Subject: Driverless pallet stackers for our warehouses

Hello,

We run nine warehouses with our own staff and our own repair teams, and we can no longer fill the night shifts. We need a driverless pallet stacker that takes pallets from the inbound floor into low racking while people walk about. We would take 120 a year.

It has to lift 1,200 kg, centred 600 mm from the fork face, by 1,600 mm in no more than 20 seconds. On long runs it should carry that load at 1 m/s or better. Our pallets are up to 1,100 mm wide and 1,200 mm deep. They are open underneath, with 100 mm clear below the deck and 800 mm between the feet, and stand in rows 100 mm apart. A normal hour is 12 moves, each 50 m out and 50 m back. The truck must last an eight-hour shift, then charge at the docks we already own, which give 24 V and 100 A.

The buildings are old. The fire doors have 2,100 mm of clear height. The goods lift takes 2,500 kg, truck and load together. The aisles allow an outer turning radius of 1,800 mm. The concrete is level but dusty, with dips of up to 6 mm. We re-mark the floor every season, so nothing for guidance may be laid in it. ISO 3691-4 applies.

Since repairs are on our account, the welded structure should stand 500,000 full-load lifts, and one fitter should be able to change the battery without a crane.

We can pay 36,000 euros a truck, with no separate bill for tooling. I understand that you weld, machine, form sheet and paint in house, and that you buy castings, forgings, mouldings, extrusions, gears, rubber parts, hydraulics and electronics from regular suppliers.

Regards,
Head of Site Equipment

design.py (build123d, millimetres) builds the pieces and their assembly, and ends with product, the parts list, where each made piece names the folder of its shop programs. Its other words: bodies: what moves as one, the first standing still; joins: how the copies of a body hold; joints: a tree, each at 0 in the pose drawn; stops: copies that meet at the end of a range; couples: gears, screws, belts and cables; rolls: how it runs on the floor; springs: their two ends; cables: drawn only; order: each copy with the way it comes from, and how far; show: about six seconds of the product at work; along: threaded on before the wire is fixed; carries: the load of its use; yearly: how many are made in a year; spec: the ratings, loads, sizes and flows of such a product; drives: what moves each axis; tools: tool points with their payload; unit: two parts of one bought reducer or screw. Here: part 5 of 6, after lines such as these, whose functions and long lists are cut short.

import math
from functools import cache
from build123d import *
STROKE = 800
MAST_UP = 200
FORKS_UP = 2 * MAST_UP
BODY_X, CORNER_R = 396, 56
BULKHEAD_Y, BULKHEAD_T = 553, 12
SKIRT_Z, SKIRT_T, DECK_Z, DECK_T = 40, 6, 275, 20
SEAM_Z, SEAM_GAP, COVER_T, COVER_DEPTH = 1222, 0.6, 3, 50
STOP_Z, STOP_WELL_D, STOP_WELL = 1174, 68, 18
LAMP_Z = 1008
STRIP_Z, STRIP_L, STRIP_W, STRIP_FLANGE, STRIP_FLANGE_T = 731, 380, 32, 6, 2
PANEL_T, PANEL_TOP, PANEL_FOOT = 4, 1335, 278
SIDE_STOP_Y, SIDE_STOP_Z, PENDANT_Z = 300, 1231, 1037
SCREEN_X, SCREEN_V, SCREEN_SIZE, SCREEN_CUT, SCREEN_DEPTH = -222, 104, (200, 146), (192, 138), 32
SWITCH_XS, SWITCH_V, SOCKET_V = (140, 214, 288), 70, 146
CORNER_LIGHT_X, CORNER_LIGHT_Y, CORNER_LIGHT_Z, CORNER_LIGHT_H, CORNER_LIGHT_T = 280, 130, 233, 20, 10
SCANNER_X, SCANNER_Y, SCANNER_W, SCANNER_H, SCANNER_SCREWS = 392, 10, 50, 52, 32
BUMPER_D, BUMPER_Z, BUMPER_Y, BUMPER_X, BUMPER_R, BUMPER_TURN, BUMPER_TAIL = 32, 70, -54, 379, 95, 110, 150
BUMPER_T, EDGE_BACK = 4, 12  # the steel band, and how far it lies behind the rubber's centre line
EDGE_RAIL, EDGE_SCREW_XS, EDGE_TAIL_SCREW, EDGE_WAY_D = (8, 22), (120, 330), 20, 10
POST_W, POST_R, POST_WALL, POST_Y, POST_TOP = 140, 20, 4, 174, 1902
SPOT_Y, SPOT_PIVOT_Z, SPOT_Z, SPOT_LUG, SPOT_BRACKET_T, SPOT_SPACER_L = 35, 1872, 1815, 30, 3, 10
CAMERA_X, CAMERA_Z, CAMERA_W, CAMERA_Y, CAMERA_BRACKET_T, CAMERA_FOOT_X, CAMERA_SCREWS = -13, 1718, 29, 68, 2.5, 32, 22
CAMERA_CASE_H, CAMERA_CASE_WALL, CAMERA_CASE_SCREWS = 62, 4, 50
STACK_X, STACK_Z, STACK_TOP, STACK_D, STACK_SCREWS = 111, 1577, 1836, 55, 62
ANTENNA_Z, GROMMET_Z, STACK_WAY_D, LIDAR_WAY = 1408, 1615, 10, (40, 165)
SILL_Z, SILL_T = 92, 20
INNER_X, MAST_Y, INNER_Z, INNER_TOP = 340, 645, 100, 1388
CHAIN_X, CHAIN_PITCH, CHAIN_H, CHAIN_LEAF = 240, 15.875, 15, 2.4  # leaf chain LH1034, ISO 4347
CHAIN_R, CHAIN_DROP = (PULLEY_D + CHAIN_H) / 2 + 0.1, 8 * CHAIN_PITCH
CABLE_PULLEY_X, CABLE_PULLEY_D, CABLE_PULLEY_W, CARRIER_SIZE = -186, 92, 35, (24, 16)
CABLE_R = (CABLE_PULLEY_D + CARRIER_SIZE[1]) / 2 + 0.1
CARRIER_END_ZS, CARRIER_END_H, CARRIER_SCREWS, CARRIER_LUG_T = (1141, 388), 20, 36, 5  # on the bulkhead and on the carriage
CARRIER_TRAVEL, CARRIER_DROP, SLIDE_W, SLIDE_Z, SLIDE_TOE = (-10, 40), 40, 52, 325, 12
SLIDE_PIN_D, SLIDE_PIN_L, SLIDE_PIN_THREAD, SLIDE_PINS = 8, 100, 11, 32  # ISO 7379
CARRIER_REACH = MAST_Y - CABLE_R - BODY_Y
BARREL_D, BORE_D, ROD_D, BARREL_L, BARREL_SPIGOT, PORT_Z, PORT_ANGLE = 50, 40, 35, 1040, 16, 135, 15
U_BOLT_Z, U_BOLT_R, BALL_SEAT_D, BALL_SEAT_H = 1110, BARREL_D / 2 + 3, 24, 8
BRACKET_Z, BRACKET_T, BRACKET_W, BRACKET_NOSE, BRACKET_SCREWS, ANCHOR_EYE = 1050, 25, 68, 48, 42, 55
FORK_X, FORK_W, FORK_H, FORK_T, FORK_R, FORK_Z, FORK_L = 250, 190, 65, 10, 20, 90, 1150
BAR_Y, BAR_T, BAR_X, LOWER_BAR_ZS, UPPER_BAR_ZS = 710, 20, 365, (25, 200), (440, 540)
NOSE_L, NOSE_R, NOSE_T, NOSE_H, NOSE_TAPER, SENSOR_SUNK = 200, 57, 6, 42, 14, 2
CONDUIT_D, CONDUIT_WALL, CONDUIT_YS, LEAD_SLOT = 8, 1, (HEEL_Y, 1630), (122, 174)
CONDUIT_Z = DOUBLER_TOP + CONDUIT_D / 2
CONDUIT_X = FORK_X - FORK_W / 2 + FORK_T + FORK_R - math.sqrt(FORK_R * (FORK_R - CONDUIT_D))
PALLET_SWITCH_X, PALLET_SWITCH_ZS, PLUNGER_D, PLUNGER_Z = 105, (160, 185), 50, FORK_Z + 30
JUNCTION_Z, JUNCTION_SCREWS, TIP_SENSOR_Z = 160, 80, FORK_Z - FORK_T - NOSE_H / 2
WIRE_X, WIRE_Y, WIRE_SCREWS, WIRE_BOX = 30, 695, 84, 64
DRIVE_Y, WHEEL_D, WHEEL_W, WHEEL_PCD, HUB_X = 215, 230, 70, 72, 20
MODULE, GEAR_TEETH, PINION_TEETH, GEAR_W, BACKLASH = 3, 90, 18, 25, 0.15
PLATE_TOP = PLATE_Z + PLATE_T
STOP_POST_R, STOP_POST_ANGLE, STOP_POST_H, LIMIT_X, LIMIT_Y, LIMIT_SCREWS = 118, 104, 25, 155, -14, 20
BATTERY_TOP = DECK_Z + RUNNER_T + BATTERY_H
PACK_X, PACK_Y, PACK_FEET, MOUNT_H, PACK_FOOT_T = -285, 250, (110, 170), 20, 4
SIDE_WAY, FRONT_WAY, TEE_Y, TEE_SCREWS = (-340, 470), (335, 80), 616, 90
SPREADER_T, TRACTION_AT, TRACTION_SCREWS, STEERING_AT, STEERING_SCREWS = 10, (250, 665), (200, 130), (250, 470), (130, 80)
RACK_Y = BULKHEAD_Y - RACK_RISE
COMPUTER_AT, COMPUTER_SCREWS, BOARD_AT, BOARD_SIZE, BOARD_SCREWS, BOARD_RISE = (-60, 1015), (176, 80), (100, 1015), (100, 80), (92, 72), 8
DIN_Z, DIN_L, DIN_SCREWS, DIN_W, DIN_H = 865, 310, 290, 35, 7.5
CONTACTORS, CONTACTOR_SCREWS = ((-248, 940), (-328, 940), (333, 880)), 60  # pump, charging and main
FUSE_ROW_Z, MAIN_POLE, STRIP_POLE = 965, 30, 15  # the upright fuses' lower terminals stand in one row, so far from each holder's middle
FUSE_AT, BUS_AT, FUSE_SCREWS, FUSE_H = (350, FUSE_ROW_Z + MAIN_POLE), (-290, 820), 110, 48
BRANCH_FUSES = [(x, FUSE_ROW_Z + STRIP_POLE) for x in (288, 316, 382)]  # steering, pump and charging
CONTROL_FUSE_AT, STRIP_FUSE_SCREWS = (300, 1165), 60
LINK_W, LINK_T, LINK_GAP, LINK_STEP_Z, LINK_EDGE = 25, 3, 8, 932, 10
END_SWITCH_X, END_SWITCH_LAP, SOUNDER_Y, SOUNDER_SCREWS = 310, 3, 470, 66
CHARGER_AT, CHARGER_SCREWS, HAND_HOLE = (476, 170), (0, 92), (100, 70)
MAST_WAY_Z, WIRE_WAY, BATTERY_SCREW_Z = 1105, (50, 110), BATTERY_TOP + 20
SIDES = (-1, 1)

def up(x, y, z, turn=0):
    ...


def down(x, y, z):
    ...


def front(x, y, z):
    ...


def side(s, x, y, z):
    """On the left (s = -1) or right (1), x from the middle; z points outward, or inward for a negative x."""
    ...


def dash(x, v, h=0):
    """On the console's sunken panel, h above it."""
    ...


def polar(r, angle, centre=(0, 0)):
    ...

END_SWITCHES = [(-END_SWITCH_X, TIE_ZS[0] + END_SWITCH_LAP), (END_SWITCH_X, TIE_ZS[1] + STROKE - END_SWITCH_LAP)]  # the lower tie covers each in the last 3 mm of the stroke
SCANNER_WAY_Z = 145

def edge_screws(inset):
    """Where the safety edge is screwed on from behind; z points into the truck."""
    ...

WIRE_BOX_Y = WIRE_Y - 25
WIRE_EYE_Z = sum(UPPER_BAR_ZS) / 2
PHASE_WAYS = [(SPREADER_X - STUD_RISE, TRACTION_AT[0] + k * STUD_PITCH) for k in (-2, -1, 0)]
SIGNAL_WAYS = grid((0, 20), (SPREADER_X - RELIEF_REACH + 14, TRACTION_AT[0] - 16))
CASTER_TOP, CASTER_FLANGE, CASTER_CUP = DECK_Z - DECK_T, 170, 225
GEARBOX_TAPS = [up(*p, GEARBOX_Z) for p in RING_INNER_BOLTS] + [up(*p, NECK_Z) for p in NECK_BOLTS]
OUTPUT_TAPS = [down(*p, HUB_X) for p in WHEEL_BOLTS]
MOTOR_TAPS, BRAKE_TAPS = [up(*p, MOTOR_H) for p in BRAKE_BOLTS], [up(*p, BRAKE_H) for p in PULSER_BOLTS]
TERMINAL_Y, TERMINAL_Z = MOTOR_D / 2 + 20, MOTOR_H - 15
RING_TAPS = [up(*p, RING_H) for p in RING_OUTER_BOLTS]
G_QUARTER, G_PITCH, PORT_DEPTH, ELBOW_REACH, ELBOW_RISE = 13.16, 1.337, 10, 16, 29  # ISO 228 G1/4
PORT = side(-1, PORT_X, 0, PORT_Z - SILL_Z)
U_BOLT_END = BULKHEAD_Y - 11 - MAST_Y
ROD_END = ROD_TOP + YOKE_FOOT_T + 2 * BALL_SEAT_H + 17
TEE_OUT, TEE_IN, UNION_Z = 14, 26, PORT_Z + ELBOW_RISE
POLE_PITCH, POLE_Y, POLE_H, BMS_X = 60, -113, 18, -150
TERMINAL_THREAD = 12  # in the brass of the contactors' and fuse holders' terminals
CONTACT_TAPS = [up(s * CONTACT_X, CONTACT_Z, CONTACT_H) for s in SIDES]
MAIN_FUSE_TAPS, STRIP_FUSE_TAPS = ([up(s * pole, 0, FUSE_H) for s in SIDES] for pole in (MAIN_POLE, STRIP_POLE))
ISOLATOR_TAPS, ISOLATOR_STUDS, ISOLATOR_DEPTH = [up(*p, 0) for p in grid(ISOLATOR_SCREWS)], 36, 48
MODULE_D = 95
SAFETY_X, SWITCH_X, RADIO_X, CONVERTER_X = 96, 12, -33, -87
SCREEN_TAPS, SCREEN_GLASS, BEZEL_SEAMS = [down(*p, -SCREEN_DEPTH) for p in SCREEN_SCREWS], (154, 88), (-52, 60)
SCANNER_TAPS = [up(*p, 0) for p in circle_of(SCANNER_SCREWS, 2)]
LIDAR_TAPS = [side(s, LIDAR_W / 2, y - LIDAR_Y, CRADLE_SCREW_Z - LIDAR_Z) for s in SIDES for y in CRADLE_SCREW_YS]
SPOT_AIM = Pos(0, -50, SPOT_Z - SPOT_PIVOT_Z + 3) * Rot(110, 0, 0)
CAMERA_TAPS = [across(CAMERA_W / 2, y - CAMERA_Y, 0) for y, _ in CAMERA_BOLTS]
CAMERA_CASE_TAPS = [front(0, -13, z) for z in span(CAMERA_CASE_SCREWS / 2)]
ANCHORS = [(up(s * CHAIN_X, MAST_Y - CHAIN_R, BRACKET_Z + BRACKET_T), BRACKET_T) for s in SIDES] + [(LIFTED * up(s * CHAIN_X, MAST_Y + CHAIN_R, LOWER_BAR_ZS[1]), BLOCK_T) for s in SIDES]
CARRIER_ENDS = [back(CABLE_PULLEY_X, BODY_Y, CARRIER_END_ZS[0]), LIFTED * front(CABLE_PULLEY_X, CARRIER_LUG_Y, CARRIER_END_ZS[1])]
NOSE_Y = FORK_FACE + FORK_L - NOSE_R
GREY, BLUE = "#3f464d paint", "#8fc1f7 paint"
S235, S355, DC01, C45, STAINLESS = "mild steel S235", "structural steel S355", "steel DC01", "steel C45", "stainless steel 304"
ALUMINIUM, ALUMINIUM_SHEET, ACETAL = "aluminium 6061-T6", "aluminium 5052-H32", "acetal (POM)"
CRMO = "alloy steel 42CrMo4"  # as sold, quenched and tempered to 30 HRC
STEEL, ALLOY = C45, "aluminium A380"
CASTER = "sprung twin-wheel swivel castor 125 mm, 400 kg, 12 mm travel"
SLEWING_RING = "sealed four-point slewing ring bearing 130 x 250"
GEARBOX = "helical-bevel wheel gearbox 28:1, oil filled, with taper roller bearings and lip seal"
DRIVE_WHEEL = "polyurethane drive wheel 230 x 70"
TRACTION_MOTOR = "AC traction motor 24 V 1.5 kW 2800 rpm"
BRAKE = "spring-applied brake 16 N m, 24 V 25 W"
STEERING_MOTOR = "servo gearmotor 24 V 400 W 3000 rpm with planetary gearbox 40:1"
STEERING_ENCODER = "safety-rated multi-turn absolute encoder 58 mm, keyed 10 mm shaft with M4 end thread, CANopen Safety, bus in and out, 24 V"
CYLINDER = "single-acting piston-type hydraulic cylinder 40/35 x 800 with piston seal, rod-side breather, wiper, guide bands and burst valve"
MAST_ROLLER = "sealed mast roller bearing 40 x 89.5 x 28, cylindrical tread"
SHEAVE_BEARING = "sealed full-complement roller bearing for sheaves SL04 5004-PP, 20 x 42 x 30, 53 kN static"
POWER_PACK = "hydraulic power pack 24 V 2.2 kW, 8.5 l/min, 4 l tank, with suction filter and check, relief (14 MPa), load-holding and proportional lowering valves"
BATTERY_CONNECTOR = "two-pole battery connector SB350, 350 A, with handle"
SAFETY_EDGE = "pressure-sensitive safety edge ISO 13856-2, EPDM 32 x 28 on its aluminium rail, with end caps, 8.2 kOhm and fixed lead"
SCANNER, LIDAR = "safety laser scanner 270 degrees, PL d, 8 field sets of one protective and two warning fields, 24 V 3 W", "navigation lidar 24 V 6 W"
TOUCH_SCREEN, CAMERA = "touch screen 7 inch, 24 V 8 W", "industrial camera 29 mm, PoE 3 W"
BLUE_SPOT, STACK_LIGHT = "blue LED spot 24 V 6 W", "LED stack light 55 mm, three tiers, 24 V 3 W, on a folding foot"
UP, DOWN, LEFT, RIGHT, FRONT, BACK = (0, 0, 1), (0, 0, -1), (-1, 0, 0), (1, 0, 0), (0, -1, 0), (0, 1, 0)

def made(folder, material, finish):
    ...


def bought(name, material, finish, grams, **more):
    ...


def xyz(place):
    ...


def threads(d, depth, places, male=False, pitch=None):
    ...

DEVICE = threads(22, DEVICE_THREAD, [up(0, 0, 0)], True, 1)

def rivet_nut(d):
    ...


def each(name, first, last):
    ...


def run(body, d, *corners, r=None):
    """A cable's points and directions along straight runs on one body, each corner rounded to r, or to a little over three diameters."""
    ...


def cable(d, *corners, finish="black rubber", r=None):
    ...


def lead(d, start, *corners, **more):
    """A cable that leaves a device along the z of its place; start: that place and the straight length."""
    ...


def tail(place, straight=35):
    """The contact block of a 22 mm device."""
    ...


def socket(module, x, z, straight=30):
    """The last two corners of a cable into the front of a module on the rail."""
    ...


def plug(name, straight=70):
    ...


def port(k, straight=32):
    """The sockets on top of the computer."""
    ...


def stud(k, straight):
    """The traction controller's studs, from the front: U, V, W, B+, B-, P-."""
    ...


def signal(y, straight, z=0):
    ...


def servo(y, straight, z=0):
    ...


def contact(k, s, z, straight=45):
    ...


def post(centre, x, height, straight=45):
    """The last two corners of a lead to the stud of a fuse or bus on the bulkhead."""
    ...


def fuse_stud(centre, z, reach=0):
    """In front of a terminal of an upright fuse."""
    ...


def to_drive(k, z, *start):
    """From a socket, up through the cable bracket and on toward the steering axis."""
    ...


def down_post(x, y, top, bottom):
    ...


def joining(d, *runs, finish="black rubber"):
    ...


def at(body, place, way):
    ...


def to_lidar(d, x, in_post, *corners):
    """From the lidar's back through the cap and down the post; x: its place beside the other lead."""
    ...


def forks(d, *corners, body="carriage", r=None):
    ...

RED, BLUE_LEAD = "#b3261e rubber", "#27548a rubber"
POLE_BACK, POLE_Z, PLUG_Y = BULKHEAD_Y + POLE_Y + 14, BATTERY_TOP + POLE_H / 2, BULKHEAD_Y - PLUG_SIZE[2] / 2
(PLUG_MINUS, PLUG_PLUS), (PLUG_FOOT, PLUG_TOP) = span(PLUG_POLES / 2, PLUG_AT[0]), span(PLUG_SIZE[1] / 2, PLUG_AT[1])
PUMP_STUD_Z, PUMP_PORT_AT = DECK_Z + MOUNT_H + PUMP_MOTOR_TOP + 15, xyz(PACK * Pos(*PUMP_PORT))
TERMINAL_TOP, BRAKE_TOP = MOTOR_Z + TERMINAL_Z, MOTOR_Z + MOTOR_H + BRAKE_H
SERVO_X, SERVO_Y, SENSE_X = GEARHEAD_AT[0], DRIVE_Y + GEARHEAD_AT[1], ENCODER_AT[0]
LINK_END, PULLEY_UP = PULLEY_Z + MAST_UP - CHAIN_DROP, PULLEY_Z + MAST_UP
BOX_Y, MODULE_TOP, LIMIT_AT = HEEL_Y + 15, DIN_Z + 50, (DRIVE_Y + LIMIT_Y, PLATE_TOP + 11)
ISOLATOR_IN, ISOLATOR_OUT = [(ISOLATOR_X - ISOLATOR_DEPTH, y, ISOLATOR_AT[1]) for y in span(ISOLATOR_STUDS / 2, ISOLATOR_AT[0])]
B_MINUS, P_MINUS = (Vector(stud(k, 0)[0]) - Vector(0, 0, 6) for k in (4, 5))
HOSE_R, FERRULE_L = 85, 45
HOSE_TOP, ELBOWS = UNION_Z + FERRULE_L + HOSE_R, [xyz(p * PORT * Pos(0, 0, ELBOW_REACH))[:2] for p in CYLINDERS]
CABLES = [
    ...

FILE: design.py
    cable(14, *[(POLE_PITCH / 2, y, POLE_Z) for y in (POLE_BACK, 502)], (160, 502, POLE_Z), (PLUG_PLUS, PLUG_Y, POLE_Z), (PLUG_PLUS, PLUG_Y, PLUG_FOOT), finish=RED),
    cable(14, (PLUG_PLUS, PLUG_Y, PLUG_TOP), (PLUG_PLUS, PLUG_Y, 1050), (242, *ISOLATOR_IN[1:]), ISOLATOR_IN, finish=RED),
    cable(14, ISOLATOR_OUT, (270, *ISOLATOR_OUT[1:]), (270, 415, 1050), fuse_stud(FUSE_AT, MAIN_POLE, 70), fuse_stud(FUSE_AT, MAIN_POLE), finish=RED),
    cable(14, *contact(2, -1, -12)[:0:-1], *stud(3, 116), finish=RED),
    cable(14, *stud(4, 38)[::-1], (PLUG_MINUS, 380, 880), (PLUG_MINUS, 380, 1073), (PLUG_MINUS, PLUG_Y, 1073), (PLUG_MINUS, PLUG_Y, PLUG_TOP)),
    # Pump: branch link, fuse, contactor, motor, P-
    cable(11, *[fuse_stud(BRANCH_FUSES[1], STRIP_POLE, reach) for reach in (0, 150)], (200, 355, 928), *contact(0, -1, -12, 115), finish=RED),
    cable(11, *contact(0, 1, 17, 120)[::-1], (PACK_X + 25, PACK_Y, 957), (PACK_X + 25, PACK_Y, PUMP_STUD_Z), finish=RED),
    cable(11, (PACK_X - 25, PACK_Y, PUMP_STUD_Z), (PACK_X - 25, PACK_Y, 905), (-290, 362, 905), (-190, 362, 792), (200, 362, 792), P_MINUS + (0, 60, 0), P_MINUS + (0, 9, 0)),
    # Servo drive: branch link, fuse, drive, B-
    cable(6, *[fuse_stud(BRANCH_FUSES[0], STRIP_POLE, reach) for reach in (0, 110)], (190, 343, 850), (170, 300, 760), *servo(26, 91, 8), finish=RED),
    cable(6, B_MINUS - (9, 0, 0), B_MINUS - (60, 0, 0), *servo(40, 41, 8)),
    # Charging: plus, minus and pilot from the plate, then contactor to fuse, which lies on the feed link, and negative bus to B-
    cable(11, (-BODY_X, 460, CHARGER_AT[1] + 22), (-352, 460, CHARGER_AT[1] + 22), (-352, 460, 700), (-325, 425, 840), *contact(1, 1, -12), finish=RED),
    cable(11, (-BODY_X, 480, CHARGER_AT[1] - 22), (-352, 480, CHARGER_AT[1] - 22), (-352, 480, 700), *post(BUS_AT, -30, 35, 50)),
    cable(4, (-BODY_X, 448, CHARGER_AT[1]), (-338, 448, CHARGER_AT[1]), (-338, 448, 330), (-372, 445, 450), (-372, 500, 820), (CONTACTORS[1][0] - 14, 510, 875), (CONTACTORS[1][0] - 14, 510, CONTACTORS[1][1] - 40)),
    cable(11, *contact(1, -1, 17)[::-1], (-343, 345, 990), (345, 345, 990), (345, 400, 985), *[fuse_stud(BRANCH_FUSES[2], STRIP_POLE, reach) for reach in (55, 0)], finish=RED),
    cable(11, *post(BUS_AT, 30, 35, 133)[::-1], (-150, 385, 806), (140, 385, 806), (215, 330, 815), B_MINUS + (-50, 8, 4), B_MINUS + (-9, 2, 4)),
    # Slack loops from the cable bracket to the drive unit: phases, the brake's two cores from the safety controller, and encoder
    *[joining(9, run("frame", 9, *stud(k, 150)[::-1], (45, y, 902)), run("drive unit", 9, (22 * (1 - k), DRIVE_Y + TERMINAL_Y, 700), (22 * (1 - k), DRIVE_Y + TERMINAL_Y, TERMINAL_TOP)), finish="#d9731a rubber") for k, (_, y) in enumerate(PHASE_WAYS)],
    joining(6, to_drive(1, 800, *socket(SAFETY_X, 48, -25, 120)[::-1], (190, 270, 790)), run("drive unit", 6, (0, DRIVE_Y + 50, BRAKE_TOP + 45), (0, DRIVE_Y + 50, BRAKE_TOP))),
    joining(6, to_drive(0, 775, signal(SIGNAL_WAYS[0][1] - TRACTION_AT[0], 0)[0]), at("drive unit", (0, DRIVE_Y, BRAKE_TOP + 32), DOWN)),
    # Steering: motor, feedback, absolute encoder, limit switches
    cable(9, *servo(-38, 55, 6)[::-1], (215, SERVO_Y, 560), (SERVO_X + 30, SERVO_Y, 560), finish="#d9731a rubber"),
    cable(6, *servo(-24, 85, 6)[::-1], (190, SERVO_Y, 616), (SERVO_X + 25, SERVO_Y, 616)),
    cable(6, *servo(-30, 28, -8)[::-1], (255, 48, 462), (SENSE_X, 48, 470), (SENSE_X, SERVO_Y, 470), (SENSE_X, SERVO_Y, PLATE_TOP + 57)),
    cable(4, *servo(-10, 60, -8)[::-1], (225, *LIMIT_AT), (LIMIT_X + 15, *LIMIT_AT)),
    cable(4, *servo(30, 25, -8)[::-1], (260, 375, 420), (-195, 375, 420), (-195, *LIMIT_AT), (-LIMIT_X - 15, *LIMIT_AT)),
    # Key and control rails
    cable(5, *[fuse_stud(FUSE_AT, -MAIN_POLE, reach) for reach in (LINK_T + 8, 32)], (378, 485, 1040), (372, 522, 1075), (315, 522, 1100), (315, 511, 1135), (315, 511, CONTROL_FUSE_AT[1] - 6.5), finish=RED),
    lead(5, tail(dash(SWITCH_XS[1] + 4, SWITCH_V, 1)), (SWITCH_XS[1] + 4, 106, 1175), (255, 200, 1175), *post(CONTROL_FUSE_AT, -STRIP_POLE, FUSE_H, 100), finish=RED),
    lead(5, tail(dash(SWITCH_XS[1] - 4, SWITCH_V, 1)), (SWITCH_XS[1] - 4, 106, 1090), (-110, 200, 1020), (-110, 403, 935), *socket(CONVERTER_X, -15, 20), finish=RED),
    cable(5, (BUS_AT[0] + 39, BULKHEAD_Y - 29, BUS_AT[1]), (-215, BULKHEAD_Y - 29, BUS_AT[1]), (-180, 403, 845), *socket(CONVERTER_X, -15, -20)),
    cable(4, *socket(CONVERTER_X, -15, 0, 38)[::-1], (CONVERTER_X - 15, 395, 690), (200, 395, 690), *signal(38, 62, 6), finish=RED),
    cable(4, *signal(24, 32, -6)[::-1], *servo(17, 54, -8), finish=RED),
    *[cable(5, (CONVERTER_X + x, y, DIN_Z - 50), (CONVERTER_X + x, y, 792), (module, y, 792), (module, y, DIN_Z - 50), finish=BLUE_LEAD) for x, y, module in ((10, 488, RADIO_X), (0, 498, SWITCH_X), (-10, 508, SAFETY_X))],
    cable(5, (CONVERTER_X, 500, MODULE_TOP), (CONVERTER_X, 500, COMPUTER_AT[1] - 58), finish=BLUE_LEAD),
    cable(5, (CONVERTER_X + 15, 462, MODULE_TOP), (CONVERTER_X + 15, 462, 945), (10, 462, 945), *plug("supply", 49), finish=BLUE_LEAD),
    lead(5, (dash(SCREEN_X + 30, SCREEN_V + 45) * down(0, 0, -SCREEN_DEPTH), 40), (SCREEN_X + 30, 162, 1040), (CONVERTER_X, 385, 960), *socket(CONVERTER_X, 0, 20, 48)),
    to_lidar(4, -3.5, (-14, -14), (CONVERTER_X + 15, 385, 1040), *socket(CONVERTER_X, 15, 20, 48)),
    # Stop circuit: stop buttons, selector and start button, the hand control's enabling and stop contacts, scanners (12 cores), safety edge, end switches, contactors and load-holding valve
    lead(5, tail(front(0, STOP_WELL, STOP_Z), 30), (40, 88, 1120), (40, 380, 990), *socket(SAFETY_X, -35, 25, 53)),
    *[lead(5, tail(side(s, BODY_X + PANEL_T, SIDE_STOP_Y, SIDE_STOP_Z), 40), (s * 320, SIDE_STOP_Y, 1110), (SAFETY_X + x, 385, 1000), *socket(SAFETY_X, x, 25, 48)) for s, x in ((-1, -22), (1, 38))],
    *[lead(5, tail(dash(SWITCH_XS[k], SWITCH_V, 1)), (SWITCH_XS[k], 106, 1130), (SAFETY_X + x, 372, 990), *socket(SAFETY_X, x, 25, 61)) for k, x in ((0, 5), (2, 20))],
    lead(6, tail(side(1, BODY_X + PANEL_T, SIDE_STOP_Y, PENDANT_Z - 4), 90), (SAFETY_X + 48, 372, 1000), *socket(SAFETY_X, 48, 25, 61)),
    *[cable(6, (s * (SCANNER_X - 17.7), SCANNER_Y + 17.7, SCANNER_WAY_Z), (s * 331, 74, SCANNER_WAY_Z), (s * 331, 74, z), (s * 170, 150, z), (s * 170, 335, z), (SAFETY_X + x, 335, z), *socket(SAFETY_X, x, z - DIN_Z, 40)) for s, x, z in ((-1, -35, 840), (1, 20, 846))],
    cable(4, (0, BUMPER_Y + EDGE_BACK, BUMPER_Z), (0, 40, BUMPER_Z), (-290, 40, BUMPER_Z), (-329, 85, BUMPER_Z), (-329, 85, 805), (-180, 165, 826), (-180, 325, 826), (SAFETY_X - 10, 325, 826), (SAFETY_X - 10, 380, DIN_Z - 8), *socket(SAFETY_X, -10, -8)[1:]),
    cable(4, (-END_SWITCH_X, BULKHEAD_Y - 38, END_SWITCHES[0][1]), (-END_SWITCH_X, 495, END_SWITCHES[0][1]), (-328, 489, 235), (-328, 489, 778), (-240, 410, 778), (SAFETY_X + 38, 410, 778), *socket(SAFETY_X, 38, -8, 23)),
    cable(4, (END_SWITCH_X, BULKHEAD_Y - 38, END_SWITCHES[1][1]), (END_SWITCH_X, 480, END_SWITCHES[1][1]), (250, 445, 1010), (200, 410, 873), *socket(SAFETY_X, 38, 8, 23)),
    *[cable(4, (CONTACTORS[k][0], BULKHEAD_Y - 35, CONTACTORS[k][1] + 40), (CONTACTORS[k][0], BULKHEAD_Y - 35, z), (-200, y, z), (SAFETY_X + x, y, 935), *socket(SAFETY_X, x, 8, RACK_Y - MODULE_D - y)) for k, x, y, z in ((0, -28, 412, 1000), (1, -12, 395, 1020))],
    cable(4, (CONTACTORS[2][0] - 23, BULKHEAD_Y - 60, CONTACTORS[2][1] + 25), (290, BULKHEAD_Y - 60, CONTACTORS[2][1] + 25), (290, 405, 935), (SAFETY_X + 12, 405, 935), *socket(SAFETY_X, 12, 8, 28)),
    cable(5, (PACK_X - 15, PACK_Y - 125, PUMP_PORT_AT[2]), (PACK_X - 15, 100, PUMP_PORT_AT[2]), (PACK_X - 15, 100, 856), (-190, 160, 856), (-190, 345, 856), (SAFETY_X - 22, 345, 856), *socket(SAFETY_X, -22, -9)),
    # Safe torque off to each drive, and the traction, steering and height encoders to the speed monitor
    cable(5, *signal(24, 55, 6)[::-1], (SAFETY_X + 5, 372, 760), *socket(SAFETY_X, 5, -25, 61)),
    cable(5, *servo(-6, 110, 8)[::-1], (186, 392, 560), (SAFETY_X + 32, 392, 660), *socket(SAFETY_X, 32, -27, 41)),
    cable(5, *signal(-38, 45, -6)[::-1], (200, 350, 700), (SAFETY_X - 10, 350, 740), *socket(SAFETY_X, -10, -25, 83)),
    cable(6, (SENSE_X - 29, SERVO_Y, PLATE_TOP + 40), (-175, SERVO_Y, PLATE_TOP + 40), (-175, SERVO_Y, 560), (-175, 372, 560), (SAFETY_X - 22, 372, 560), *socket(SAFETY_X, -22, -25, 61)),
    cable(6, (WIRE_WAY[0], WIRE_BOX_Y - WIRE_BOX / 2, WIRE_WAY[1]), (WIRE_WAY[0], 520, WIRE_WAY[1]), (-340, 492, WIRE_WAY[1]), (-340, 492, 793), (-230, 465, 793), (SAFETY_X - 25, 465, 793), (SAFETY_X - 25, 465, DIN_Z - 50)),
    # Proportional lowering valve
    cable(5, (PACK_X + 120, PACK_Y, PUMP_PORT_AT[2]), (-140, PACK_Y, PUMP_PORT_AT[2]), (-140, 360, PUMP_PORT_AT[2]), (190, 360, 614), *signal(38, 70, -6)),
    # CAN bus: traction controller, servo drive, interface board, safety controller, battery, hand-control socket
    cable(6, *port(0)[::-1], (175, 400, 1113), (175, 258, 700), *signal(8, 107, 6)),
    cable(6, *signal(8, 25, -6)[::-1], *servo(8, 47, 8)),
    cable(4, *port(1, 17)[::-1], (35, 440, 1098), (35, 440, 1005), *plug("bus", 71)),
    cable(6, *port(3, 54)[::-1], (-32, 455, 1135), (SAFETY_X - 50, 455, 985), (SAFETY_X - 50, 480, 950), (SAFETY_X - 50, 480, MODULE_TOP)),
    cable(6, (BMS_X, BULKHEAD_Y + POLE_Y, BATTERY_TOP + 12), (BMS_X, BULKHEAD_Y + POLE_Y, 800), (-208, 450, 870), (-208, 450, 1135), *port(4, 54)),
    lead(6, tail(side(1, BODY_X + PANEL_T, SIDE_STOP_Y, PENDANT_Z + 4), 60), (250, 450, 1155), *port(2, 74)),
    # Ethernet: computer, radio, screen, data sockets, lidar, camera; and the antennas
    cable(6, (SWITCH_X, 500, MODULE_TOP), (SWITCH_X, 500, COMPUTER_AT[1] - 58), finish=BLUE_LEAD),
    cable(6, *socket(RADIO_X, -4, -22, 24)[::-1], *socket(SWITCH_X, -6, -22, 24), finish=BLUE_LEAD),
    lead(6, (dash(SCREEN_X, SCREEN_V + 45) * down(0, 0, -SCREEN_DEPTH), 40), (SCREEN_X, 162, 1060), (SWITCH_X - 14, 385, 985), *socket(SWITCH_X, -14, 25, 48), finish=BLUE_LEAD),
    *[lead(6, tail(dash(SWITCH_XS[k], SOCKET_V), 45), (SWITCH_XS[k], 169, 1050 - 20 * k), (SWITCH_X + 14 * k, 325, 1000 - 20 * k), (SWITCH_X + 14 * k, 325, DIN_Z + 8), *socket(SWITCH_X, 14 * k, 8, 40), finish=BLUE_LEAD) for k in range(2)],
    to_lidar(6, 2.5, (22, -9), (SWITCH_X + 14, 385, 1040), *socket(SWITCH_X, 14, 25, 48)),
    joining(4, at("frame", (CAMERA_X - 8, CAMERA_Y + 6, CAMERA_Z + CAMERA_CASE_H / 2), (-1, 0, 1)), at("frame", (-42, 78, 1755), (-1, 0.1, -0.3)), at("frame", (-76, 104, 1705), (-0.25, 0.6, -1)), at("frame", (-86, 160, 1636), (0, 0.7, -1)),
            run("frame", 4, (-POST_W / 2, POST_Y, GROMMET_Z), *down_post(-8, 0, GROMMET_Z, 1085), (SWITCH_X, 400, 1020), *socket(SWITCH_X, 0, 25, 33))),
    *[cable(4, (s * (POST_W / 2 - 7), POST_Y, ANTENNA_Z), *down_post(s * 22, 8, ANTENNA_Z, 1130 + 15 * s), (RADIO_X + 8 * s, 370, 1060), *socket(RADIO_X, 8 * s, 22, 63)) for s in SIDES],
    # Lamps and sounder
    cable(5, xyz(up(0, SPOT_Y, SPOT_PIVOT_Z) * SPOT_AIM * Pos(0, 0, -48)), (0, 60, SPOT_Z + 16), (0, 85, SPOT_Z), *down_post(0, -20, SPOT_Z, 1125), *plug("spot")),
    cable(6, (POST_W / 2 - POST_WALL - 2, POST_Y, STACK_Z), *down_post(6, 20, STACK_Z, 1160), *plug("stack")),
    lead(4, tail(front(0, 0, LAMP_Z), 40), (99, 200, 1020), *plug("lamp")),
    cable(5, (0, COVER_T + STRIP_FLANGE_T + 6, STRIP_Z + 160), (0, 60, STRIP_Z + 160), (111, 150, 1075), *plug("strip")),
    lead(4, tail(dash(SWITCH_XS[2], SOCKET_V)), (SWITCH_XS[2], 162, 1160), *plug("pilot")),
    *[cable(4, (s * (BODY_X - SKIRT_T - 3), 90, CORNER_LIGHT_Z), (s * 339, 86, CORNER_LIGHT_Z), (s * 339, 86, 1070), (s * 160, 340, 1070), *plug(name)) for s, name in ((-1, "left corner"), (1, "right corner"))],
    cable(4, (-25, SOUNDER_Y + 12, CASTER_TOP - 22), (-319, SOUNDER_Y + 12, CASTER_TOP - 22), (-319, SOUNDER_Y + 12, 768), (-240, 420, 768), (160, 420, 768), (160, 450, 960), *plug("sounder", 53)),
    # Fork sensors: through the bulkhead, in the carrier over its pulley, and in a slack bow from the slide to the box on the carriage
    joining(7, run("frame", 7, *plug("forks", 95)[::-1], (-165, 440, MAST_WAY_Z), (CABLE_PULLEY_X, 500, MAST_WAY_Z), (CABLE_PULLEY_X, MAST_Y - CABLE_R, MAST_WAY_Z), (CABLE_PULLEY_X, MAST_Y - CABLE_R, CARRIER_END_ZS[0])),
            *[at("inner mast", (CABLE_PULLEY_X, *polar(CABLE_R, a, (MAST_Y, PULLEY_UP))), (0, *polar(1, a - 90))) for a in range(180, -1, -45)],
            forks(7, *[(CABLE_PULLEY_X + x, MAST_Y + CABLE_R, z) for x, z in ((0, CARRIER_END_ZS[1]), (0, SLIDE_Z + 25), (30, SLIDE_Z + 25))], body="carrier slide"),
            forks(7, (-90, MAST_Y + CABLE_R, SLIDE_Z + 45), (-15, MAST_Y + CABLE_R, SLIDE_Z + 45), (-15, BOX_Y, 240), (-15, BOX_Y, JUNCTION_Z + 21), r=50)),
    *[joining(4, forks(4, (s * 25, BOX_Y, JUNCTION_Z - 21), (s * 25, BOX_Y, JUNCTION_Z - 40), (s * (PALLET_SWITCH_X - 16), BOX_Y, JUNCTION_Z - 40))) for s in SIDES],
    *[joining(4, forks(4, (s * 10, BOX_Y, JUNCTION_Z - 21), (s * 10, BOX_Y, CONDUIT_Z), *[(s * (LEAD_SLOT[0] + 8), y, CONDUIT_Z) for y in (BOX_Y, BAR_Y + 5)],
                       *[(s * CONDUIT_X, y, CONDUIT_Z) for y in (BAR_Y + 5, CONDUIT_YS[1] + 20)], (s * FORK_X, 1740, TIP_SENSOR_Z), (s * FORK_X, NOSE_Y + NOSE_R - NOSE_T - 39, TIP_SENSOR_Z))) for s in SIDES],
    # Oil hoses, EN 857 2SC, each with 45 mm or more straight at its ferrules: DN 8 from the pump to the flow regulator, DN 6 on to each cylinder
    cable(16, PUMP_PORT_AT, (PUMP_PORT_AT[0], SIDE_WAY[1], PUMP_PORT_AT[2]), (PUMP_PORT_AT[0], SIDE_WAY[1], PORT_Z), (0, 450, PORT_Z), (0, TEE_Y - TEE_IN, PORT_Z), r=HOSE_R),
    # Each of these is 365 long and stands as a free arch, which rises or sinks a few millimetres with its tolerance and under pressure (DIN 20066)
    *[cable(13, (s * TEE_OUT, TEE_Y, UNION_Z), (s * TEE_OUT, TEE_Y, HOSE_TOP), (*p, HOSE_TOP), (*p, UNION_Z), r=HOSE_R) for s, p in zip(SIDES, ELBOWS)],
    # The height encoder's wire, and the straight runs of the cable carrier and of both lift chains, which are drawn round and without links
    *[joining(CARRIER_SIZE[1], at(body, xyz(p * Pos(0, CARRIER_END_H / 2, CARRIER_REACH)), UP), at("inner mast", (*xyz(p * Pos(0, 0, CARRIER_REACH))[:2], PULLEY_UP - drop), UP), finish="#2b2b2e plastic")
      for p, body, drop in zip(CARRIER_ENDS, ("frame", "carrier slide"), (CHAIN_DROP, CARRIER_DROP))],
    *[joining(CHAIN_H, at(body, xyz(place * Pos(0, 0, ANCHOR_EYE + 7)), UP), at("inner mast", (*xyz(place)[:2], LINK_END), UP), finish="blackened steel") for (place, _), body in zip(ANCHORS, ("frame", "frame", "carriage", "carriage"))],
    joining(1, at("frame", (WIRE_X, WIRE_Y, SILL_Z + WIRE_BOX + 12), UP), at("carriage", (WIRE_X, WIRE_Y, WIRE_EYE_Z + FORKS_UP - 5), UP), finish="stainless steel"),
]

STEER_RATIO = -GEAR_TEETH / PINION_TEETH

TRAVEL = [-MAST_UP, STROKE - MAST_UP]

product = {
    "name": "Driverless pallet stacker",
    "yearly": 120,
    "pieces": {
        "Bulkhead": made("bulkhead", S235, GREY),
        "Leg": made("leg", S355, GREY),
        "Cross wall": made("cross_wall", S235, GREY),
        "Sill": made("sill", S355, GREY),
        "Leg cheek": made("leg_cheek", S355, GREY),
        "Left outer rail": made("left_outer_rail", S355, GREY),
        "Right outer rail": made("right_outer_rail", S355, GREY),
        "Left rail head": made("left_rail_head", S355, GREY),
        "Right rail head": made("right_rail_head", S355, GREY),
        "Lifting eye": made("lifting_eye", S355, GREY),
        "Deck": made("deck", S235, GREY),
        "Skirt": made("skirt", S235, GREY),
        "Left hood": made("left_hood", S235, GREY),
        "Left recess": made("left_recess", DC01, GREY),
        "Right hood": made("right_hood", S235, GREY),
        "Right recess": made("right_recess", DC01, GREY),
        "Bumper lug": made("bumper_lug", S235, "#6b7075 paint"),
        "Bearer": made("bearer", S235, GREY),
        "Battery tray": made("battery_tray", S235, GREY),
        "Battery runner": made("battery_runner", ACETAL, "black plastic"),
        "Runner screw": {"bought": "ISO10642 M5x16"},
        "Isolator plate": made("isolator_plate", S235, GREY),
        "Upright": made("upright", S235, GREY),
        "Roof": made("roof", S235, GREY),
        "Loop": made("loop", STAINLESS, "stainless steel"),
        "Bumper": made("bumper", S235, "#6b7075 paint"),
        "Bumper carrier": made("bumper_carrier", S235, "#6b7075 paint"),
        "Safety edge": bought(SAFETY_EDGE, "rubber EPDM", "black rubber", 620),
        "Edge rail": bought(SAFETY_EDGE, ALUMINIUM, "aluminium", 480, threads=threads(5, EDGE_RAIL[0], edge_screws(EDGE_BACK))),
        "Edge screw": {"bought": "ISO7380 M5x10"},
        "Edge grommet": bought("cable grommet 6 x 10 x 6", "rubber EPDM", "black rubber", 1),
        "Bumper screw": {"bought": "ISO4762 M8x20"},
        "Upright nut": rivet_nut(6),
        "Recess nut": {"bought": "CLINCH M5", "finish": "zinc steel"},
        "Recess screw": {"bought": "ISO7380 M5x16", "finish": "zinc steel"},
        "Rocker": made("rocker", S355, "zinc steel"),
        "Rocker bush": bought("wrapped bronze bush ISO 3547 20 x 23 x 10, PTFE lined", "phosphor bronze", "brass", 8),
        "Axle": made("axle", C45, "blackened steel"),
        "Wheel spacer": made("spacer", S235, "zinc steel"),
        "Load wheel": bought("polyurethane load wheel 75 x 88 on a steel core", STEEL, "#5a2a20 plastic", 1100),
        "Wheel bearing inner": {"bought": "BEARING 6204"},
        "Wheel bearing outer": {"bought": "BEARING 6204"},
        "Bogie pin": made("bogie_pin", C45, "zinc steel"),
        "Pin shim": bought("set of shim rings DIN 988 20 x 28, 3 mm in all", STEEL, "steel", 7),
        "Bogie circlip": bought("circlip DIN 471 20 x 1.2", "spring steel", "blackened steel", 1.3, flexible=True),
        "Caster head": bought(CASTER, STEEL, "blackened steel", 2000),
        "Caster slide": bought(CASTER, STEEL, "blackened steel", 800),
        "Caster spring": bought(CASTER, "spring steel", "blackened steel", 230),
        "Caster fork": bought(CASTER, STEEL, "blackened steel", 2000),
        "Caster wheel": bought(CASTER, STEEL, "#25272a plastic", 2800),
        "Caster screw": {"bought": "ISO4762 M10x25"},
        "Drive shim": made("drive_shim", DC01, "zinc steel"),
        "Drive plate": made("drive_plate", S355, GREY),
        "Drive plate screw": {"bought": "ISO4762 M12x50"},
        "Slewing outer ring": bought(SLEWING_RING, STEEL, "steel", 4100, threads=threads(8, 16, RING_TAPS)),
        "Slewing inner ring": bought(SLEWING_RING, STEEL, "steel", 4000),
        "Outer ring screw": {"bought": "ISO4762 M8x30"},
        "Inner ring screw": {"bought": "ISO4762 M8x70"},
        "Steering gear": made("steering_gear", C45, "blackened steel"),
        "Gearbox": bought(GEARBOX, "ductile iron", "#25272a paint", 24000, threads=threads(8, 14, GEARBOX_TAPS)),
        "Input pinion": bought(GEARBOX, STEEL, "steel", 800),
        "Layshaft": bought(GEARBOX, STEEL, "steel", 1600),
        "Output shaft": bought(GEARBOX, STEEL, "steel", 3400, threads=threads(10, 19.5, OUTPUT_TAPS)),
        "Drive hub": bought(DRIVE_WHEEL, "cast iron", "#25272a paint", 5400),
        "Drive tyre": bought(DRIVE_WHEEL, "TPU", "#202124 plastic", 1100),
        "Wheel bolt": {"bought": "ISO4762 M10x30"},
        "Motor adapter": made("motor_adapter", S235, "zinc steel"),
        "Adapter screw": {"bought": "ISO10642 M8x25"},
        "Traction stator": bought(TRACTION_MOTOR, ALLOY, "aluminium", 13000, threads=threads(6, 14, MOTOR_TAPS)),
        "Traction rotor": bought(TRACTION_MOTOR, STEEL, "steel", 7000),
        "Motor screw": {"bought": "ISO4762 M8x25"},
        "Brake disc": bought(BRAKE, STEEL, "steel", 250),
        "Brake": bought(BRAKE, STEEL, "zinc steel", 3000, threads=threads(3, 8, BRAKE_TAPS)),
        "Brake screw": {"bought": "ISO4762 M6x60"},
        "Traction encoder": bought("safety-rated hollow-shaft encoder, 1024 lines, two outputs, 24 V", ALLOY, "black plastic", 200),
        "Traction encoder screw": {"bought": "ISO4762 M3x8"},
        "Steering motor": bought(STEERING_MOTOR, ALLOY, "#25272a paint", 4600),
        "Steering shaft": bought(STEERING_MOTOR, STEEL, "steel", 450, threads=threads(8, 19, [down(0, 0, 1)])),
        "Key": bought("parallel key DIN 6885 A 6 x 6 x 25", STEEL, "steel", 7),
        "Pinion": made("pinion", CRMO, "blackened steel"),
        "Pinion washer": made("pinion_washer", S235, "zinc steel"),
        "Pinion screw": {"bought": "ISO4762 M8x20"},
        "Steering motor screw": {"bought": "ISO4762 M6x25"},
        "Steering encoder": bought(STEERING_ENCODER, ALLOY, "aluminium", 380),
        "Encoder shaft": bought(STEERING_ENCODER, STEEL, "steel", 95, threads=threads(4, 10, [down(0, 0, 0)])),
        "Encoder pinion": made("encoder_pinion", ACETAL, "white plastic"),
        "Encoder key": bought("parallel key DIN 6885 A 3 x 3 x 14", STEEL, "steel", 1),
        "Encoder washer": made("encoder_washer", DC01, "zinc steel"),
        "Encoder pinion screw": {"bought": "ISO4762 M4x10"},
        "Steering encoder screw": {"bought": "ISO4762 M4x12"},
        "Steering stop": made("steering_stop", S235, "zinc steel"),
        "Steering stop screw": {"bought": "ISO4762 M10x40"},
        "Steering limit": bought("inductive proximity switch, block type, 5 mm range, 24 V", "ABS", "#d9a514 plastic", 45),
        "Steering limit screw": {"bought": "ISO4762 M4x30"},
        "Barrel": bought(CYLINDER, STEEL, "#25272a paint", 7000, threads=threads(G_QUARTER, PORT_DEPTH + 2, [PORT], pitch=G_PITCH)),
        "Port elbow": bought("adjustable elbow union ISO 8434-1, G1/4 to 8L, with O-ring and locknut", STEEL, "zinc steel", 55, threads=threads(G_QUARTER, PORT_DEPTH, [up(0, 0, 0)], True, G_PITCH)),
        "Piston rod": bought(CYLINDER, STEEL, "chrome", 8000, threads=threads(12, 26, [up(0, 0, ROD_END)], True)),
        "U-bolt": bought("U-bolt pipe clip M6 for 50 mm tube, long legs", STEEL, "zinc steel", 65, threads=threads(6, 25, [front(s * U_BOLT_R, U_BOLT_END, 0) for s in SIDES], True)),
        "U-bolt nut": {"bought": "ISO7040 M6"},
        "Left inner rail": made("left_inner_rail", S355, GREY),
        "Right inner rail": made("right_inner_rail", S355, GREY),
        "Guide strip": made("guide_strip", S355, GREY),
        "Mast head": made("mast_head", S355, GREY),
        "Lower tie": made("lower_tie", S355, GREY),
        "Roller stub": made("roller_stub", S355, "steel"),
        "Mast roller inner": bought(MAST_ROLLER, "bearing steel 100Cr6", "steel", 300),
        "Mast roller": bought(MAST_ROLLER, "bearing steel 100Cr6", "steel", 750),
        "Top pin": made("top_pin", C45, "zinc steel"),
        "Top roller inner": bought(MAST_ROLLER, "bearing steel 100Cr6", "steel", 300),
        "Top roller": bought(MAST_ROLLER, "bearing steel 100Cr6", "steel", 750),
        "Roller shim": made("roller_shim", DC01, "zinc steel"),
        "Top pin screw": {"bought": "ISO4762 M20x35"},
        "Thrust plug": made("thrust_plug", "phosphor bronze", "phosphor bronze"),
        "Thrust screw": {"bought": "ISO4026 M10x30"},
        "Wear pad": made("wear_pad", ACETAL, "black plastic"),
        "Wear pad screw": bought("flanged button screw ISO 7380-2 M6 x 16", STEEL, "blackened steel", 4, threads=threads(6, 16, [up(0, 0, 0)], True)),
        "Yoke cap": made("yoke_cap", S355, GREY),
        "Yoke cheek": made("yoke_cheek", S355, GREY),
        "Yoke foot": made("yoke_foot", S355, GREY),
        "Yoke screw": {"bought": "ISO4762 M8x30"},
        "Ball seat": bought("spherical washer with conical seat DIN 6319 C and D, M12", STEEL, "blackened steel", 19),
        "Rod nut": {"bought": "ISO7040 M12"},
        "Chain pulley": made("chain_pulley", CRMO, "blackened steel"),
        "Pulley bearing inner": bought(SHEAVE_BEARING, "bearing steel 100Cr6", "steel", 70),
        "Pulley bearing outer": bought(SHEAVE_BEARING, "bearing steel 100Cr6", "steel", 130),
        "Pulley spacer": made("pulley_spacer", S235, "zinc steel"),
        "Long pin": made("long_pin", C45, "zinc steel"),
        "Pulley pin": made("pulley_pin", C45, "zinc steel"),
        "Pin keeper": made("pin_keeper", S235, "zinc steel"),
        "Keeper screw": {"bought": "ISO10642 M5x16"},
        "Pulley circlip": bought("circlip DIN 471 20 x 1.2", "spring steel", "blackened steel", 1.3, flexible=True),
        "Cable pulley": made("cable_pulley", ACETAL, "black plastic"),
        "Lift chain": bought("leaf chain LH1034, 48.9 kN", STEEL, "blackened steel", 640),
        "Cable carrier": bought("cable carrier chain 24 x 16", "PA6", "#2b2b2e plastic", 250),
        "Carrier end": bought("end bracket with strain relief for cable carrier 24 x 16", "PA6", "#2b2b2e plastic", 20),
        "Carrier end screw": {"bought": "ISO4762 M4x8"},
        "Anchor bracket": made("anchor_bracket", S355, GREY),
        "Bracket shim": made("bracket_shim", DC01, "zinc steel"),
        "Bracket screw": {"bought": "ISO4762 M12x35"},
        "Chain anchor": bought("leaf chain anchor M12 for LH1034", STEEL, "zinc steel", 140, threads=threads(12, 68, [up(0, 0, 26)], True)),
        "Anchor locknut": {"bought": "ISO4032 M12"},
        "Anchor nut": {"bought": "ISO4032 M12"},
        "Lower bar": made("lower_bar", S355, GREY),
        "Upper bar": made("upper_bar", S355, GREY),
        "Carriage cheek": made("carriage_cheek", S355, GREY),
        "Anchor block": made("anchor_block", S355, GREY),
        "Carrier lug": made("carrier_lug", S235, GREY),
        "Carrier slide": made("carrier_slide", S235, "zinc steel"),
        "Slide screw": bought("shoulder screw ISO 7379 8 x 100, M6", STEEL, "blackened steel", 47, threads=threads(6, SLIDE_PIN_THREAD, [up(0, 0, 0)], True)),
        "Carrier spring": made("carrier_spring", "spring steel", "blackened steel"),
        "Fork": made("fork", S355, GREY),
        "Fork conduit": made("fork_conduit", S235, GREY),
        "Fork nose": made("fork_nose", S235, GREY),
        "Shank": made("shank", S355, GREY),
        "Heel plate": made("heel_plate", S355, GREY),
        "Fork doubler": made("fork_doubler", S355, GREY),
        "Fork gusset": made("fork_gusset", S355, GREY),
        "Tip sensor": bought("photoelectric sensor M12, 24 V, with a fixed 4 mm lead and bare ends", "brass C360", "chrome", 30, threads=threads(12, NOSE_T + 1 - SENSOR_SUNK, [up(0, 0, 0)], True, 1)),
        "Pallet switch": bought("plunger limit switch 24 V with a 50 mm head", "zinc", "#c9cdd1 paint", 220),
        "Pallet switch screw": {"bought": "ISO4762 M5x40"},
        "Junction box": bought("sensor junction box with five cable glands and keyed plug-in terminals", "ABS", "black plastic", 150),
        "Junction box screw": {"bought": "ISO4762 M5x12"},
        "Wire eye": bought("draw-wire end fitting M6", STEEL, "steel", 15, threads=threads(6, 12, [up(0, 0, 0)], True)),
        "Height encoder": bought("safety-rated draw-wire encoder 2 m, CANopen Safety, 24 V", ALLOY, "aluminium", 550),
        "Height encoder screw": {"bought": "ISO4762 M5x12"},
        "End switch": bought("inductive proximity switch M12, 4 mm range, 24 V", "brass C360", "chrome", 30, threads=threads(12, BULKHEAD_T + 3, [up(0, 0, 0)], True, 1)),
        "Pallet": bought("steel pallet 1055 x 600", STEEL, "#16407e paint", 28000, prop=True),
        "Rubber mount": bought("rubber-metal mount 25 x 20, M8", STEEL, "black rubber", 30, threads=threads(8, 16, [up(0, 0, 0)], True) + threads(8, 9, [up(0, 0, MOUNT_H)])),
        "Oil tank": bought(POWER_PACK, STEEL, "#d5d6d0 paint", 7000),
        "Pump block": bought(POWER_PACK, ALLOY, "aluminium", 5500),
        "Pump motor": bought(POWER_PACK, STEEL, "#25272a paint", 10500),
        "Power pack screw": {"bought": "ISO4762 M8x12"},
        "Oil tee": bought("flow regulator block G3/8 with two G1/4 outlets", ALLOY, "aluminium", 450),
        "Oil tee screw": {"bought": "ISO4762 M6x16"},
        "Battery": bought("LiFePO4 battery 24 V 173 Ah, 250 A and 450 A for 10 s, with BMS protection, thermistor and CAN socket", STEEL, "#2e4a6b paint", 80000),
        "Battery screw": {"bought": "ISO4762 M8x16"},
        "Main fuse": bought("fuse 250 A in its holder", "bakelite", "black plastic", 200, threads=threads(8, TERMINAL_THREAD, MAIN_FUSE_TAPS)),
        "Negative bus": bought("insulated bus bar 250 A, three M8 studs", "bakelite", "black plastic", 220),
        "Fuse screw": {"bought": "ISO4762 M6x16"},
        "Steering fuse": bought("fuse 40 A in its holder", "bakelite", "black plastic", 40, threads=threads(6, TERMINAL_THREAD, STRIP_FUSE_TAPS)),
        "Control fuse": bought("fuse 10 A in its holder", "bakelite", "black plastic", 40),
        "Pump fuse": bought("fuse 150 A in its holder", "bakelite", "black plastic", 50, threads=threads(6, TERMINAL_THREAD, STRIP_FUSE_TAPS)),
        "Charging fuse": bought("fuse 125 A in its holder", "bakelite", "black plastic", 50, threads=threads(6, TERMINAL_THREAD, STRIP_FUSE_TAPS)),
        "Isolator": bought("lockable battery isolator switch 350 A", "PC V0", "#b3261e plastic", 330, threads=threads(5, 10, ISOLATOR_TAPS)),
        "Isolator screw": {"bought": "ISO7380 M5x12"},
        "Fuse holder screw": {"bought": "ISO4762 M5x12"},
        "Battery socket": bought(BATTERY_CONNECTOR, "PC V0", "#b3261e plastic", 330),
        "Battery plug": bought(BATTERY_CONNECTOR, "PC V0", "#b3261e plastic", 330),
        "Battery socket screw": {"bought": "ISO4762 M6x45"},
        "Contactor": bought("DC contactor 250 A with mirror contact, coil 24 V", "bakelite", "black plastic", 650, threads=threads(8, TERMINAL_THREAD, CONTACT_TAPS)),
        "Contactor screw": {"bought": "ISO4762 M5x12"},
        "Feed link": made("feed_link", "copper", "tin"),
        "Branch link": made("branch_link", "copper", "tin"),
        "Link screw": {"bought": "ISO4762 M8x12", "finish": "zinc steel"},
        "Branch screw": {"bought": "ISO4762 M6x12", "finish": "zinc steel"},
        "Heat spreader": made("heat_spreader", ALUMINIUM, "aluminium"),
        "Spreader screw": {"bought": "ISO4762 M6x25"},
        "Cable bracket": made("cable_bracket", DC01, "zinc steel"),
        "Cable bracket screw": {"bought": "ISO4762 M6x12"},
        "Phase bushing": bought("split strain relief bushing 9 x 14 x 3", "TPU", "black plastic", 2),
        "Signal bushing": bought("split strain relief bushing 6 x 11 x 3", "TPU", "black plastic", 1),
        "Traction controller": bought("combined controller 24 V, AC traction 250 A and DC pump 200 A, CANopen, with key input, precharge, safe torque off, brake request and proportional valve outputs", ALLOY, "black plastic", 2600),
        "Steering controller": bought("servo drive 24 V 60 A, CANopen, with logic supply and safe torque off", ALLOY, "black plastic", 800),
        "Controller screw": {"bought": "ISO4762 M6x16"},
        "Control plate": made("control_plate", DC01, "zinc steel"),
        "Computer nut": rivet_nut(4),
        "Mounting rail nut": rivet_nut(5),
        "Control plate screw": {"bought": "ISO4762 M6x12"},
        "Computer": bought("fanless navigation computer 24 V 40 W", ALLOY, "#25272a paint", 1600),
        "Computer screw": {"bought": "ISO4762 M4x12"},
        "Mounting rail": bought("top-hat rail EN 60715 35 x 7.5", STEEL, "zinc steel", 105),
        "Mounting rail screw": {"bought": "ISO7380 M5x12"},
        "Safety controller": bought("modular safety controller 24 V, PL e, 40 inputs, 20 pulse-tested outputs 2 A, with speed monitor, CANopen and CANopen Safety", "PC V0", "#e3b505 plastic", 560),
        "Network switch": bought("Ethernet switch, 8 ports, 24 V in, PoE out (IEEE 802.3af) from its own 48 V booster", "PC V0", "#55606b plastic", 300),
        "Radio": bought("WLAN client 24 V", "PC V0", "#2f6f8f plastic", 280),
        "Converter": bought("isolated DC converter 24 V to 24 V 240 W", "PC V0", "#aeb4b9 plastic", 750),
        "Standoff": bought("hexagon standoff M3 x 8, male and female", "brass C360", "brass", 1.5, threads=threads(3, 6, [up(0, 0, 0)], True) + threads(3, 6, [up(0, 0, BOARD_RISE)])),
        "Interface board": made("interface_board", "FR4", "green plastic"),
        "Board screw": {"bought": "ISO4762 M3x6"},
        "Charging contact": bought("charging contact plate 24 V 100 A, two poles and pilot", "PA6", "black plastic", 350),
        "Charging contact screw": {"bought": "ISO4762 M6x12"},
        "Sounder": bought("sounder 24 V 1 W", "ABS", "black plastic", 90),
        "Sounder screw": {"bought": "ISO4762 M5x12"},
        "Scanner": bought(SCANNER, ALLOY, "#6d747a paint", 200, threads=threads(5, 9, SCANNER_TAPS)),
        "Scanner window": bought(SCANNER, "PC", "#143c96 plastic", 20),
        "Scanner screw": {"bought": "ISO10642 M5x12"},
        "Corner lens": made("corner_lens", "acrylic", "#ffc266 plastic"),
        "Corner LEDs": bought("amber LED corner module 24 V 2 W", "PC", "white plastic", 10),
        "Pillar": made("pillar", ALUMINIUM, "aluminium"),
        "Pillar screw": {"bought": "ISO4762 M6x20"},
        "Console": made("console", "ABS", GREY),
        "Console screw": bought("flanged button screw ISO 7380-2 M6 x 12", STEEL, "blackened steel", 4, threads=threads(6, 12, [up(0, 0, 0)], True)),
        "Touch screen": bought(TOUCH_SCREEN, "ABS", "#74787a plastic", 480, threads=threads(4, 8, SCREEN_TAPS)),
        "Screen glass": bought(TOUCH_SCREEN, "glass", "#b7c1c8 plastic", 50),
        "Screen clamp": made("screen_clamp", S235, "zinc steel"),
        "Screen clamp screw": {"bought": "ISO4762 M4x10"},
        "Jack screw": {"bought": "ISO4017 M4x35"},
        "Legend plate": made("legend_plate", ALUMINIUM_SHEET, "#7d8184 paint"),
        "Selector": bought("selector switch 22 mm, manual and automatic", "ABS", "black plastic", 45, threads=DEVICE),
        "Key switch": bought("key switch 22 mm with two keys", "zinc", "chrome", 80, threads=DEVICE),
        "Start button": bought("lit push button 22 mm, 24 V", "ABS", "#5fe0a8 plastic", 45, threads=DEVICE),
        "Data socket": bought("panel data socket 22 mm", "zinc", "chrome", 40, threads=DEVICE),
        "Pilot lamp": bought("pilot lamp 22 mm, 24 V", "ABS", "#e6e6dc plastic", 20, threads=DEVICE),
        "Console ring nut": bought("ring nut M22 x 1", "PA6", "black plastic", 3, threads=threads(22, 5, [up(0, 0, 5)], pitch=1)),
        "Post": made("post", S235, GREY),
        "Post foot": made("post_foot", S235, GREY),
        "Post cap": made("post_cap", S235, GREY),
        "Cap tab": made("cap_tab", S235, GREY),
        "Cap screw": {"bought": "ISO7380 M5x10"},
        "Post screw": {"bought": "ISO4762 M10x25"},
        "Head plate": made("head_plate", S235, "#2c3034 paint"),
        "Lidar spacer": made("lidar_spacer", ALUMINIUM, "#2c3034 paint"),
        "Lidar cradle": made("lidar_cradle", DC01, "#2c3034 paint"),
        "Spacer screw": {"bought": "ISO4762 M5x16", "finish": "zinc steel"},
        "Cradle screw": {"bought": "ISO7380 M5x12"},
        "Lidar": bought(LIDAR, ALLOY, "#17181a plastic", 560, threads=threads(5, 8, LIDAR_TAPS)),
        "Lidar base": bought(LIDAR, ALLOY, "#e3c414 paint", 110),
        "Lidar screw": {"bought": "ISO7380 M5x10"},
        "Lidar guard": made("lidar_guard", DC01, "#2c3034 paint"),
        "Guard screw": {"bought": "ISO4762 M6x20", "finish": "zinc steel"},
        "Head screw": {"bought": "ISO4762 M6x25", "finish": "zinc steel"},
        "Guard nut": {"bought": "ISO7040 M6"},
        "Spot spacer": made("spot_spacer", ALUMINIUM, "aluminium"),
        "Spot bracket": made("spot_bracket", STAINLESS, "stainless steel"),
        "Spot bracket screw": {"bought": "ISO4762 M6x20", "finish": "zinc steel"},
        "Blue spot": bought(BLUE_SPOT, ALLOY, "#1c2330 paint", 300),
        "Spot lens": bought(BLUE_SPOT, "PC", "#8fc4ff plastic", 10),
        "Spot bolt": {"bought": "ISO4762 M6x45", "finish": "zinc steel"},
        "Spot nut": {"bought": "ISO7040 M6"},
        "Camera bracket": made("camera_bracket", DC01, "#2c3034 paint"),
        "Camera bracket screw": {"bought": "ISO4762 M4x8", "finish": "zinc steel"},
        "Camera": bought(CAMERA, ALLOY, "aluminium", 60, threads=threads(3, 5, CAMERA_TAPS)),
        "Camera lens": bought(CAMERA, ALLOY, "black plastic", 20),
        "Camera case": bought(CAMERA, ALLOY, "#2c3034 paint", 40, threads=threads(4, 8, CAMERA_CASE_TAPS)),
        "Camera case screw": {"bought": "ISO7380 M4x6", "finish": "zinc steel"},
        "Camera screw": {"bought": "ISO4762 M3x6", "finish": "zinc steel"},
        "Stack light": bought(STACK_LIGHT, "ABS", "#b4b8ba plastic", 220),
        "Lower tier": bought(STACK_LIGHT, "PC", "#d8ffe8 plastic", 40),
        "Middle tier": bought(STACK_LIGHT, "PC", "#6fe3a5 plastic", 40),
        "Upper tier": bought(STACK_LIGHT, "PC", "#aab8ad plastic", 40),
        "Stack light screw": {"bought": "ISO7380 M4x12", "finish": "zinc steel"},
        "Antenna": bought("WLAN rod antenna with a swivel elbow", "ABS", "black plastic", 20, threads=threads(8, 7, [up(0, 0, 0)], True, 1)),
        "Grommet": bought("split cable grommet 6 x 18 x 4", "rubber EPDM", "black rubber", 2),
        "Cap grommet": bought("split cable grommet 12 x 18 x 6", "rubber EPDM", "black rubber", 2.5),
        "Bulkhead grommet": bought("split cable grommet 8 x 18 x 12", "rubber EPDM", "black rubber", 4),
        "Scanner grommet": bought("split cable grommet 8 x 18 x 3", "rubber EPDM", "black rubber", 2),
        "Hose grommet": bought("split cable grommet 16 x 26 x 12", "rubber EPDM", "black rubber", 6),
        "Deck grommet": bought("split cable grommet 56 x 64 x 20", "rubber EPDM", "black rubber", 22),
        "Corner grommet": bought("split cable grommet 22 x 28 x 20", "rubber EPDM", "black rubber", 7),
        "Post grommet": bought("split cable grommet 60 x 70 x 22", "rubber EPDM", "black rubber", 32),
        "Front cover": made("front_cover", "ABS", GREY),
        "Strip lens": made("strip_lens", "acrylic", "#d5dcee plastic"),
        "Strip LEDs": bought("RGB LED bar 24 V 5 W", ALLOY, "aluminium", 70),
        "Nameplate": made("nameplate", "acrylic", "#0e0f12 plastic"),
        "Round lamp": bought("LED signal lamp 40 mm, 24 V 1 W", "PC", "#eef0ff plastic", 30, threads=DEVICE),
        "Stop button": bought("emergency stop button 40 mm, 2 NC, with M12 plug", "ABS", "#d23a28 plastic", 60, threads=DEVICE),
        "Pendant socket": bought("hand-control socket 22 mm, 12 poles, with cap, and plugged leads at the back for the bus and the stop circuit", "ABS", "black plastic", 40, threads=DEVICE),
        "Cover ring nut": bought("ring nut M22 x 1", "PA6", "black plastic", 3, threads=threads(22, 5, [up(0, 0, 5)], pitch=1)),
        "Cover screw": bought("flanged button screw ISO 7380-2 M6 x 16", STEEL, "blackened steel", 4, threads=threads(6, 16, [up(0, 0, 0)], True)),
        "Left panel": made("left_panel", "ABS", BLUE),
        "Right panel": made("right_panel", "ABS", BLUE),
        "Panel screw": bought("flanged button screw ISO 7380-2 M6 x 16", STEEL, "blackened steel", 4, threads=threads(6, 16, [up(0, 0, 0)], True)),
    },
    "bodies": {
        "frame": ["Bulkhead-1"],
        "left bogie": ["Rocker-1", "Rocker-2", "Rocker bush-1", "Rocker bush-2", "Axle-1", "Axle-2", *each("Wheel spacer", 1, 4), *each("Wheel bearing inner", 1, 4)],
        "right bogie": ["Rocker-3", "Rocker-4", "Rocker bush-3", "Rocker bush-4", "Axle-3", "Axle-4", *each("Wheel spacer", 5, 8), *each("Wheel bearing inner", 5, 8)],
        "load wheel 1": ["Load wheel-1", "Wheel bearing outer-1", "Wheel bearing outer-2"],
        "load wheel 2": ["Load wheel-2", "Wheel bearing outer-3", "Wheel bearing outer-4"],
        "load wheel 3": ["Load wheel-3", "Wheel bearing outer-5", "Wheel bearing outer-6"],
        "load wheel 4": ["Load wheel-4", "Wheel bearing outer-7", "Wheel bearing outer-8"],
        "left caster slide": ["Caster slide-1"],
        "right caster slide": ["Caster slide-2"],
        "left caster": ["Caster fork-1"],
        "right caster": ["Caster fork-2"],
        "left caster wheel": ["Caster wheel-1"],
        "right caster wheel": ["Caster wheel-2"],
        "drive unit": ["Slewing inner ring-1", *each("Inner ring screw", 1, 6), "Steering gear-1", "Gearbox-1", "Motor adapter-1", *each("Adapter screw", 1, 4), "Traction stator-1", *each("Motor screw", 1, 4), "Brake-1", *each("Brake screw", 1, 3), "Traction encoder-1", "Traction encoder screw-1", "Traction encoder screw-2"],
        "traction rotor": ["Input pinion-1", "Traction rotor-1", "Brake disc-1"],
        "layshaft": ["Layshaft-1"],
        "drive wheel": ["Output shaft-1", "Drive hub-1", "Drive tyre-1", *each("Wheel bolt", 1, 5)],
        "pinion": ["Steering shaft-1", "Key-1", "Pinion-1", "Pinion washer-1", "Pinion screw-1"],
        "encoder pinion": ["Encoder shaft-1", "Encoder key-1", "Encoder pinion-1", "Encoder washer-1", "Encoder pinion screw-1"],
        "inner mast": ["Piston rod-1", "Piston rod-2", "Left inner rail-1", "Right inner rail-1", "Guide strip-1", "Guide strip-2", "Mast head-1", "Lower tie-1", "Roller stub-1", "Roller stub-2", "Mast roller inner-1", "Mast roller inner-2", "Yoke cap-1", "Yoke cap-2", *each("Yoke cheek", 1, 4), "Yoke foot-1", "Yoke foot-2", *each("Yoke screw", 1, 8), *each("Ball seat", 1, 4), "Rod nut-1", "Rod nut-2", "Thrust plug-1", "Thrust plug-2", "Thrust screw-1", "Thrust screw-2", "Pin shim-3", "Pulley bearing inner-1", "Pulley bearing inner-2", *each("Pulley spacer", 1, 4), "Long pin-1", "Pulley pin-1", "Pin keeper-1", "Pin keeper-2", *each("Keeper screw", 1, 4), "Pulley circlip-1", "Lift chain-1", "Lift chain-2", "Cable carrier-1"],
        "carriage": [*each("Roller stub", 3, 6), *each("Mast roller inner", 3, 6), *each("Thrust plug", 3, 6), *each("Thrust screw", 3, 6), *each("Fork doubler", 1, 4), *each("Fork gusset", 1, 4), "Carrier spring-1", "Carrier spring-2", "Chain anchor-3", "Chain anchor-4", "Anchor locknut-3", "Anchor locknut-4", "Anchor nut-3", "Anchor nut-4", "Lower bar-1", "Upper bar-1", "Carriage cheek-1", "Carriage cheek-2", "Anchor block-1", "Anchor block-2", "Carrier lug-1", "Fork-1", "Fork-2", "Fork conduit-1", "Fork conduit-2", "Fork nose-1", "Fork nose-2", "Shank-1", "Shank-2", *each("Heel plate", 1, 4), "Tip sensor-1", "Tip sensor-2", "Pallet switch-1", "Pallet switch-2", *each("Pallet switch screw", 1, 4), "Junction box-1", "Junction box screw-1", "Junction box screw-2", "Wire eye-1", "Pallet-1"],
        "carrier slide": ["Carrier slide-1", "Slide screw-1", "Slide screw-2", "Carrier end-2", "Carrier end screw-3", "Carrier end screw-4"],
        "roller 1": ["Mast roller-1"],
        "roller 2": ["Mast roller-2"],
        "roller 3": ["Mast roller-3"],
        "roller 4": ["Mast roller-4"],
        "roller 5": ["Mast roller-5"],
        "roller 6": ["Mast roller-6"],
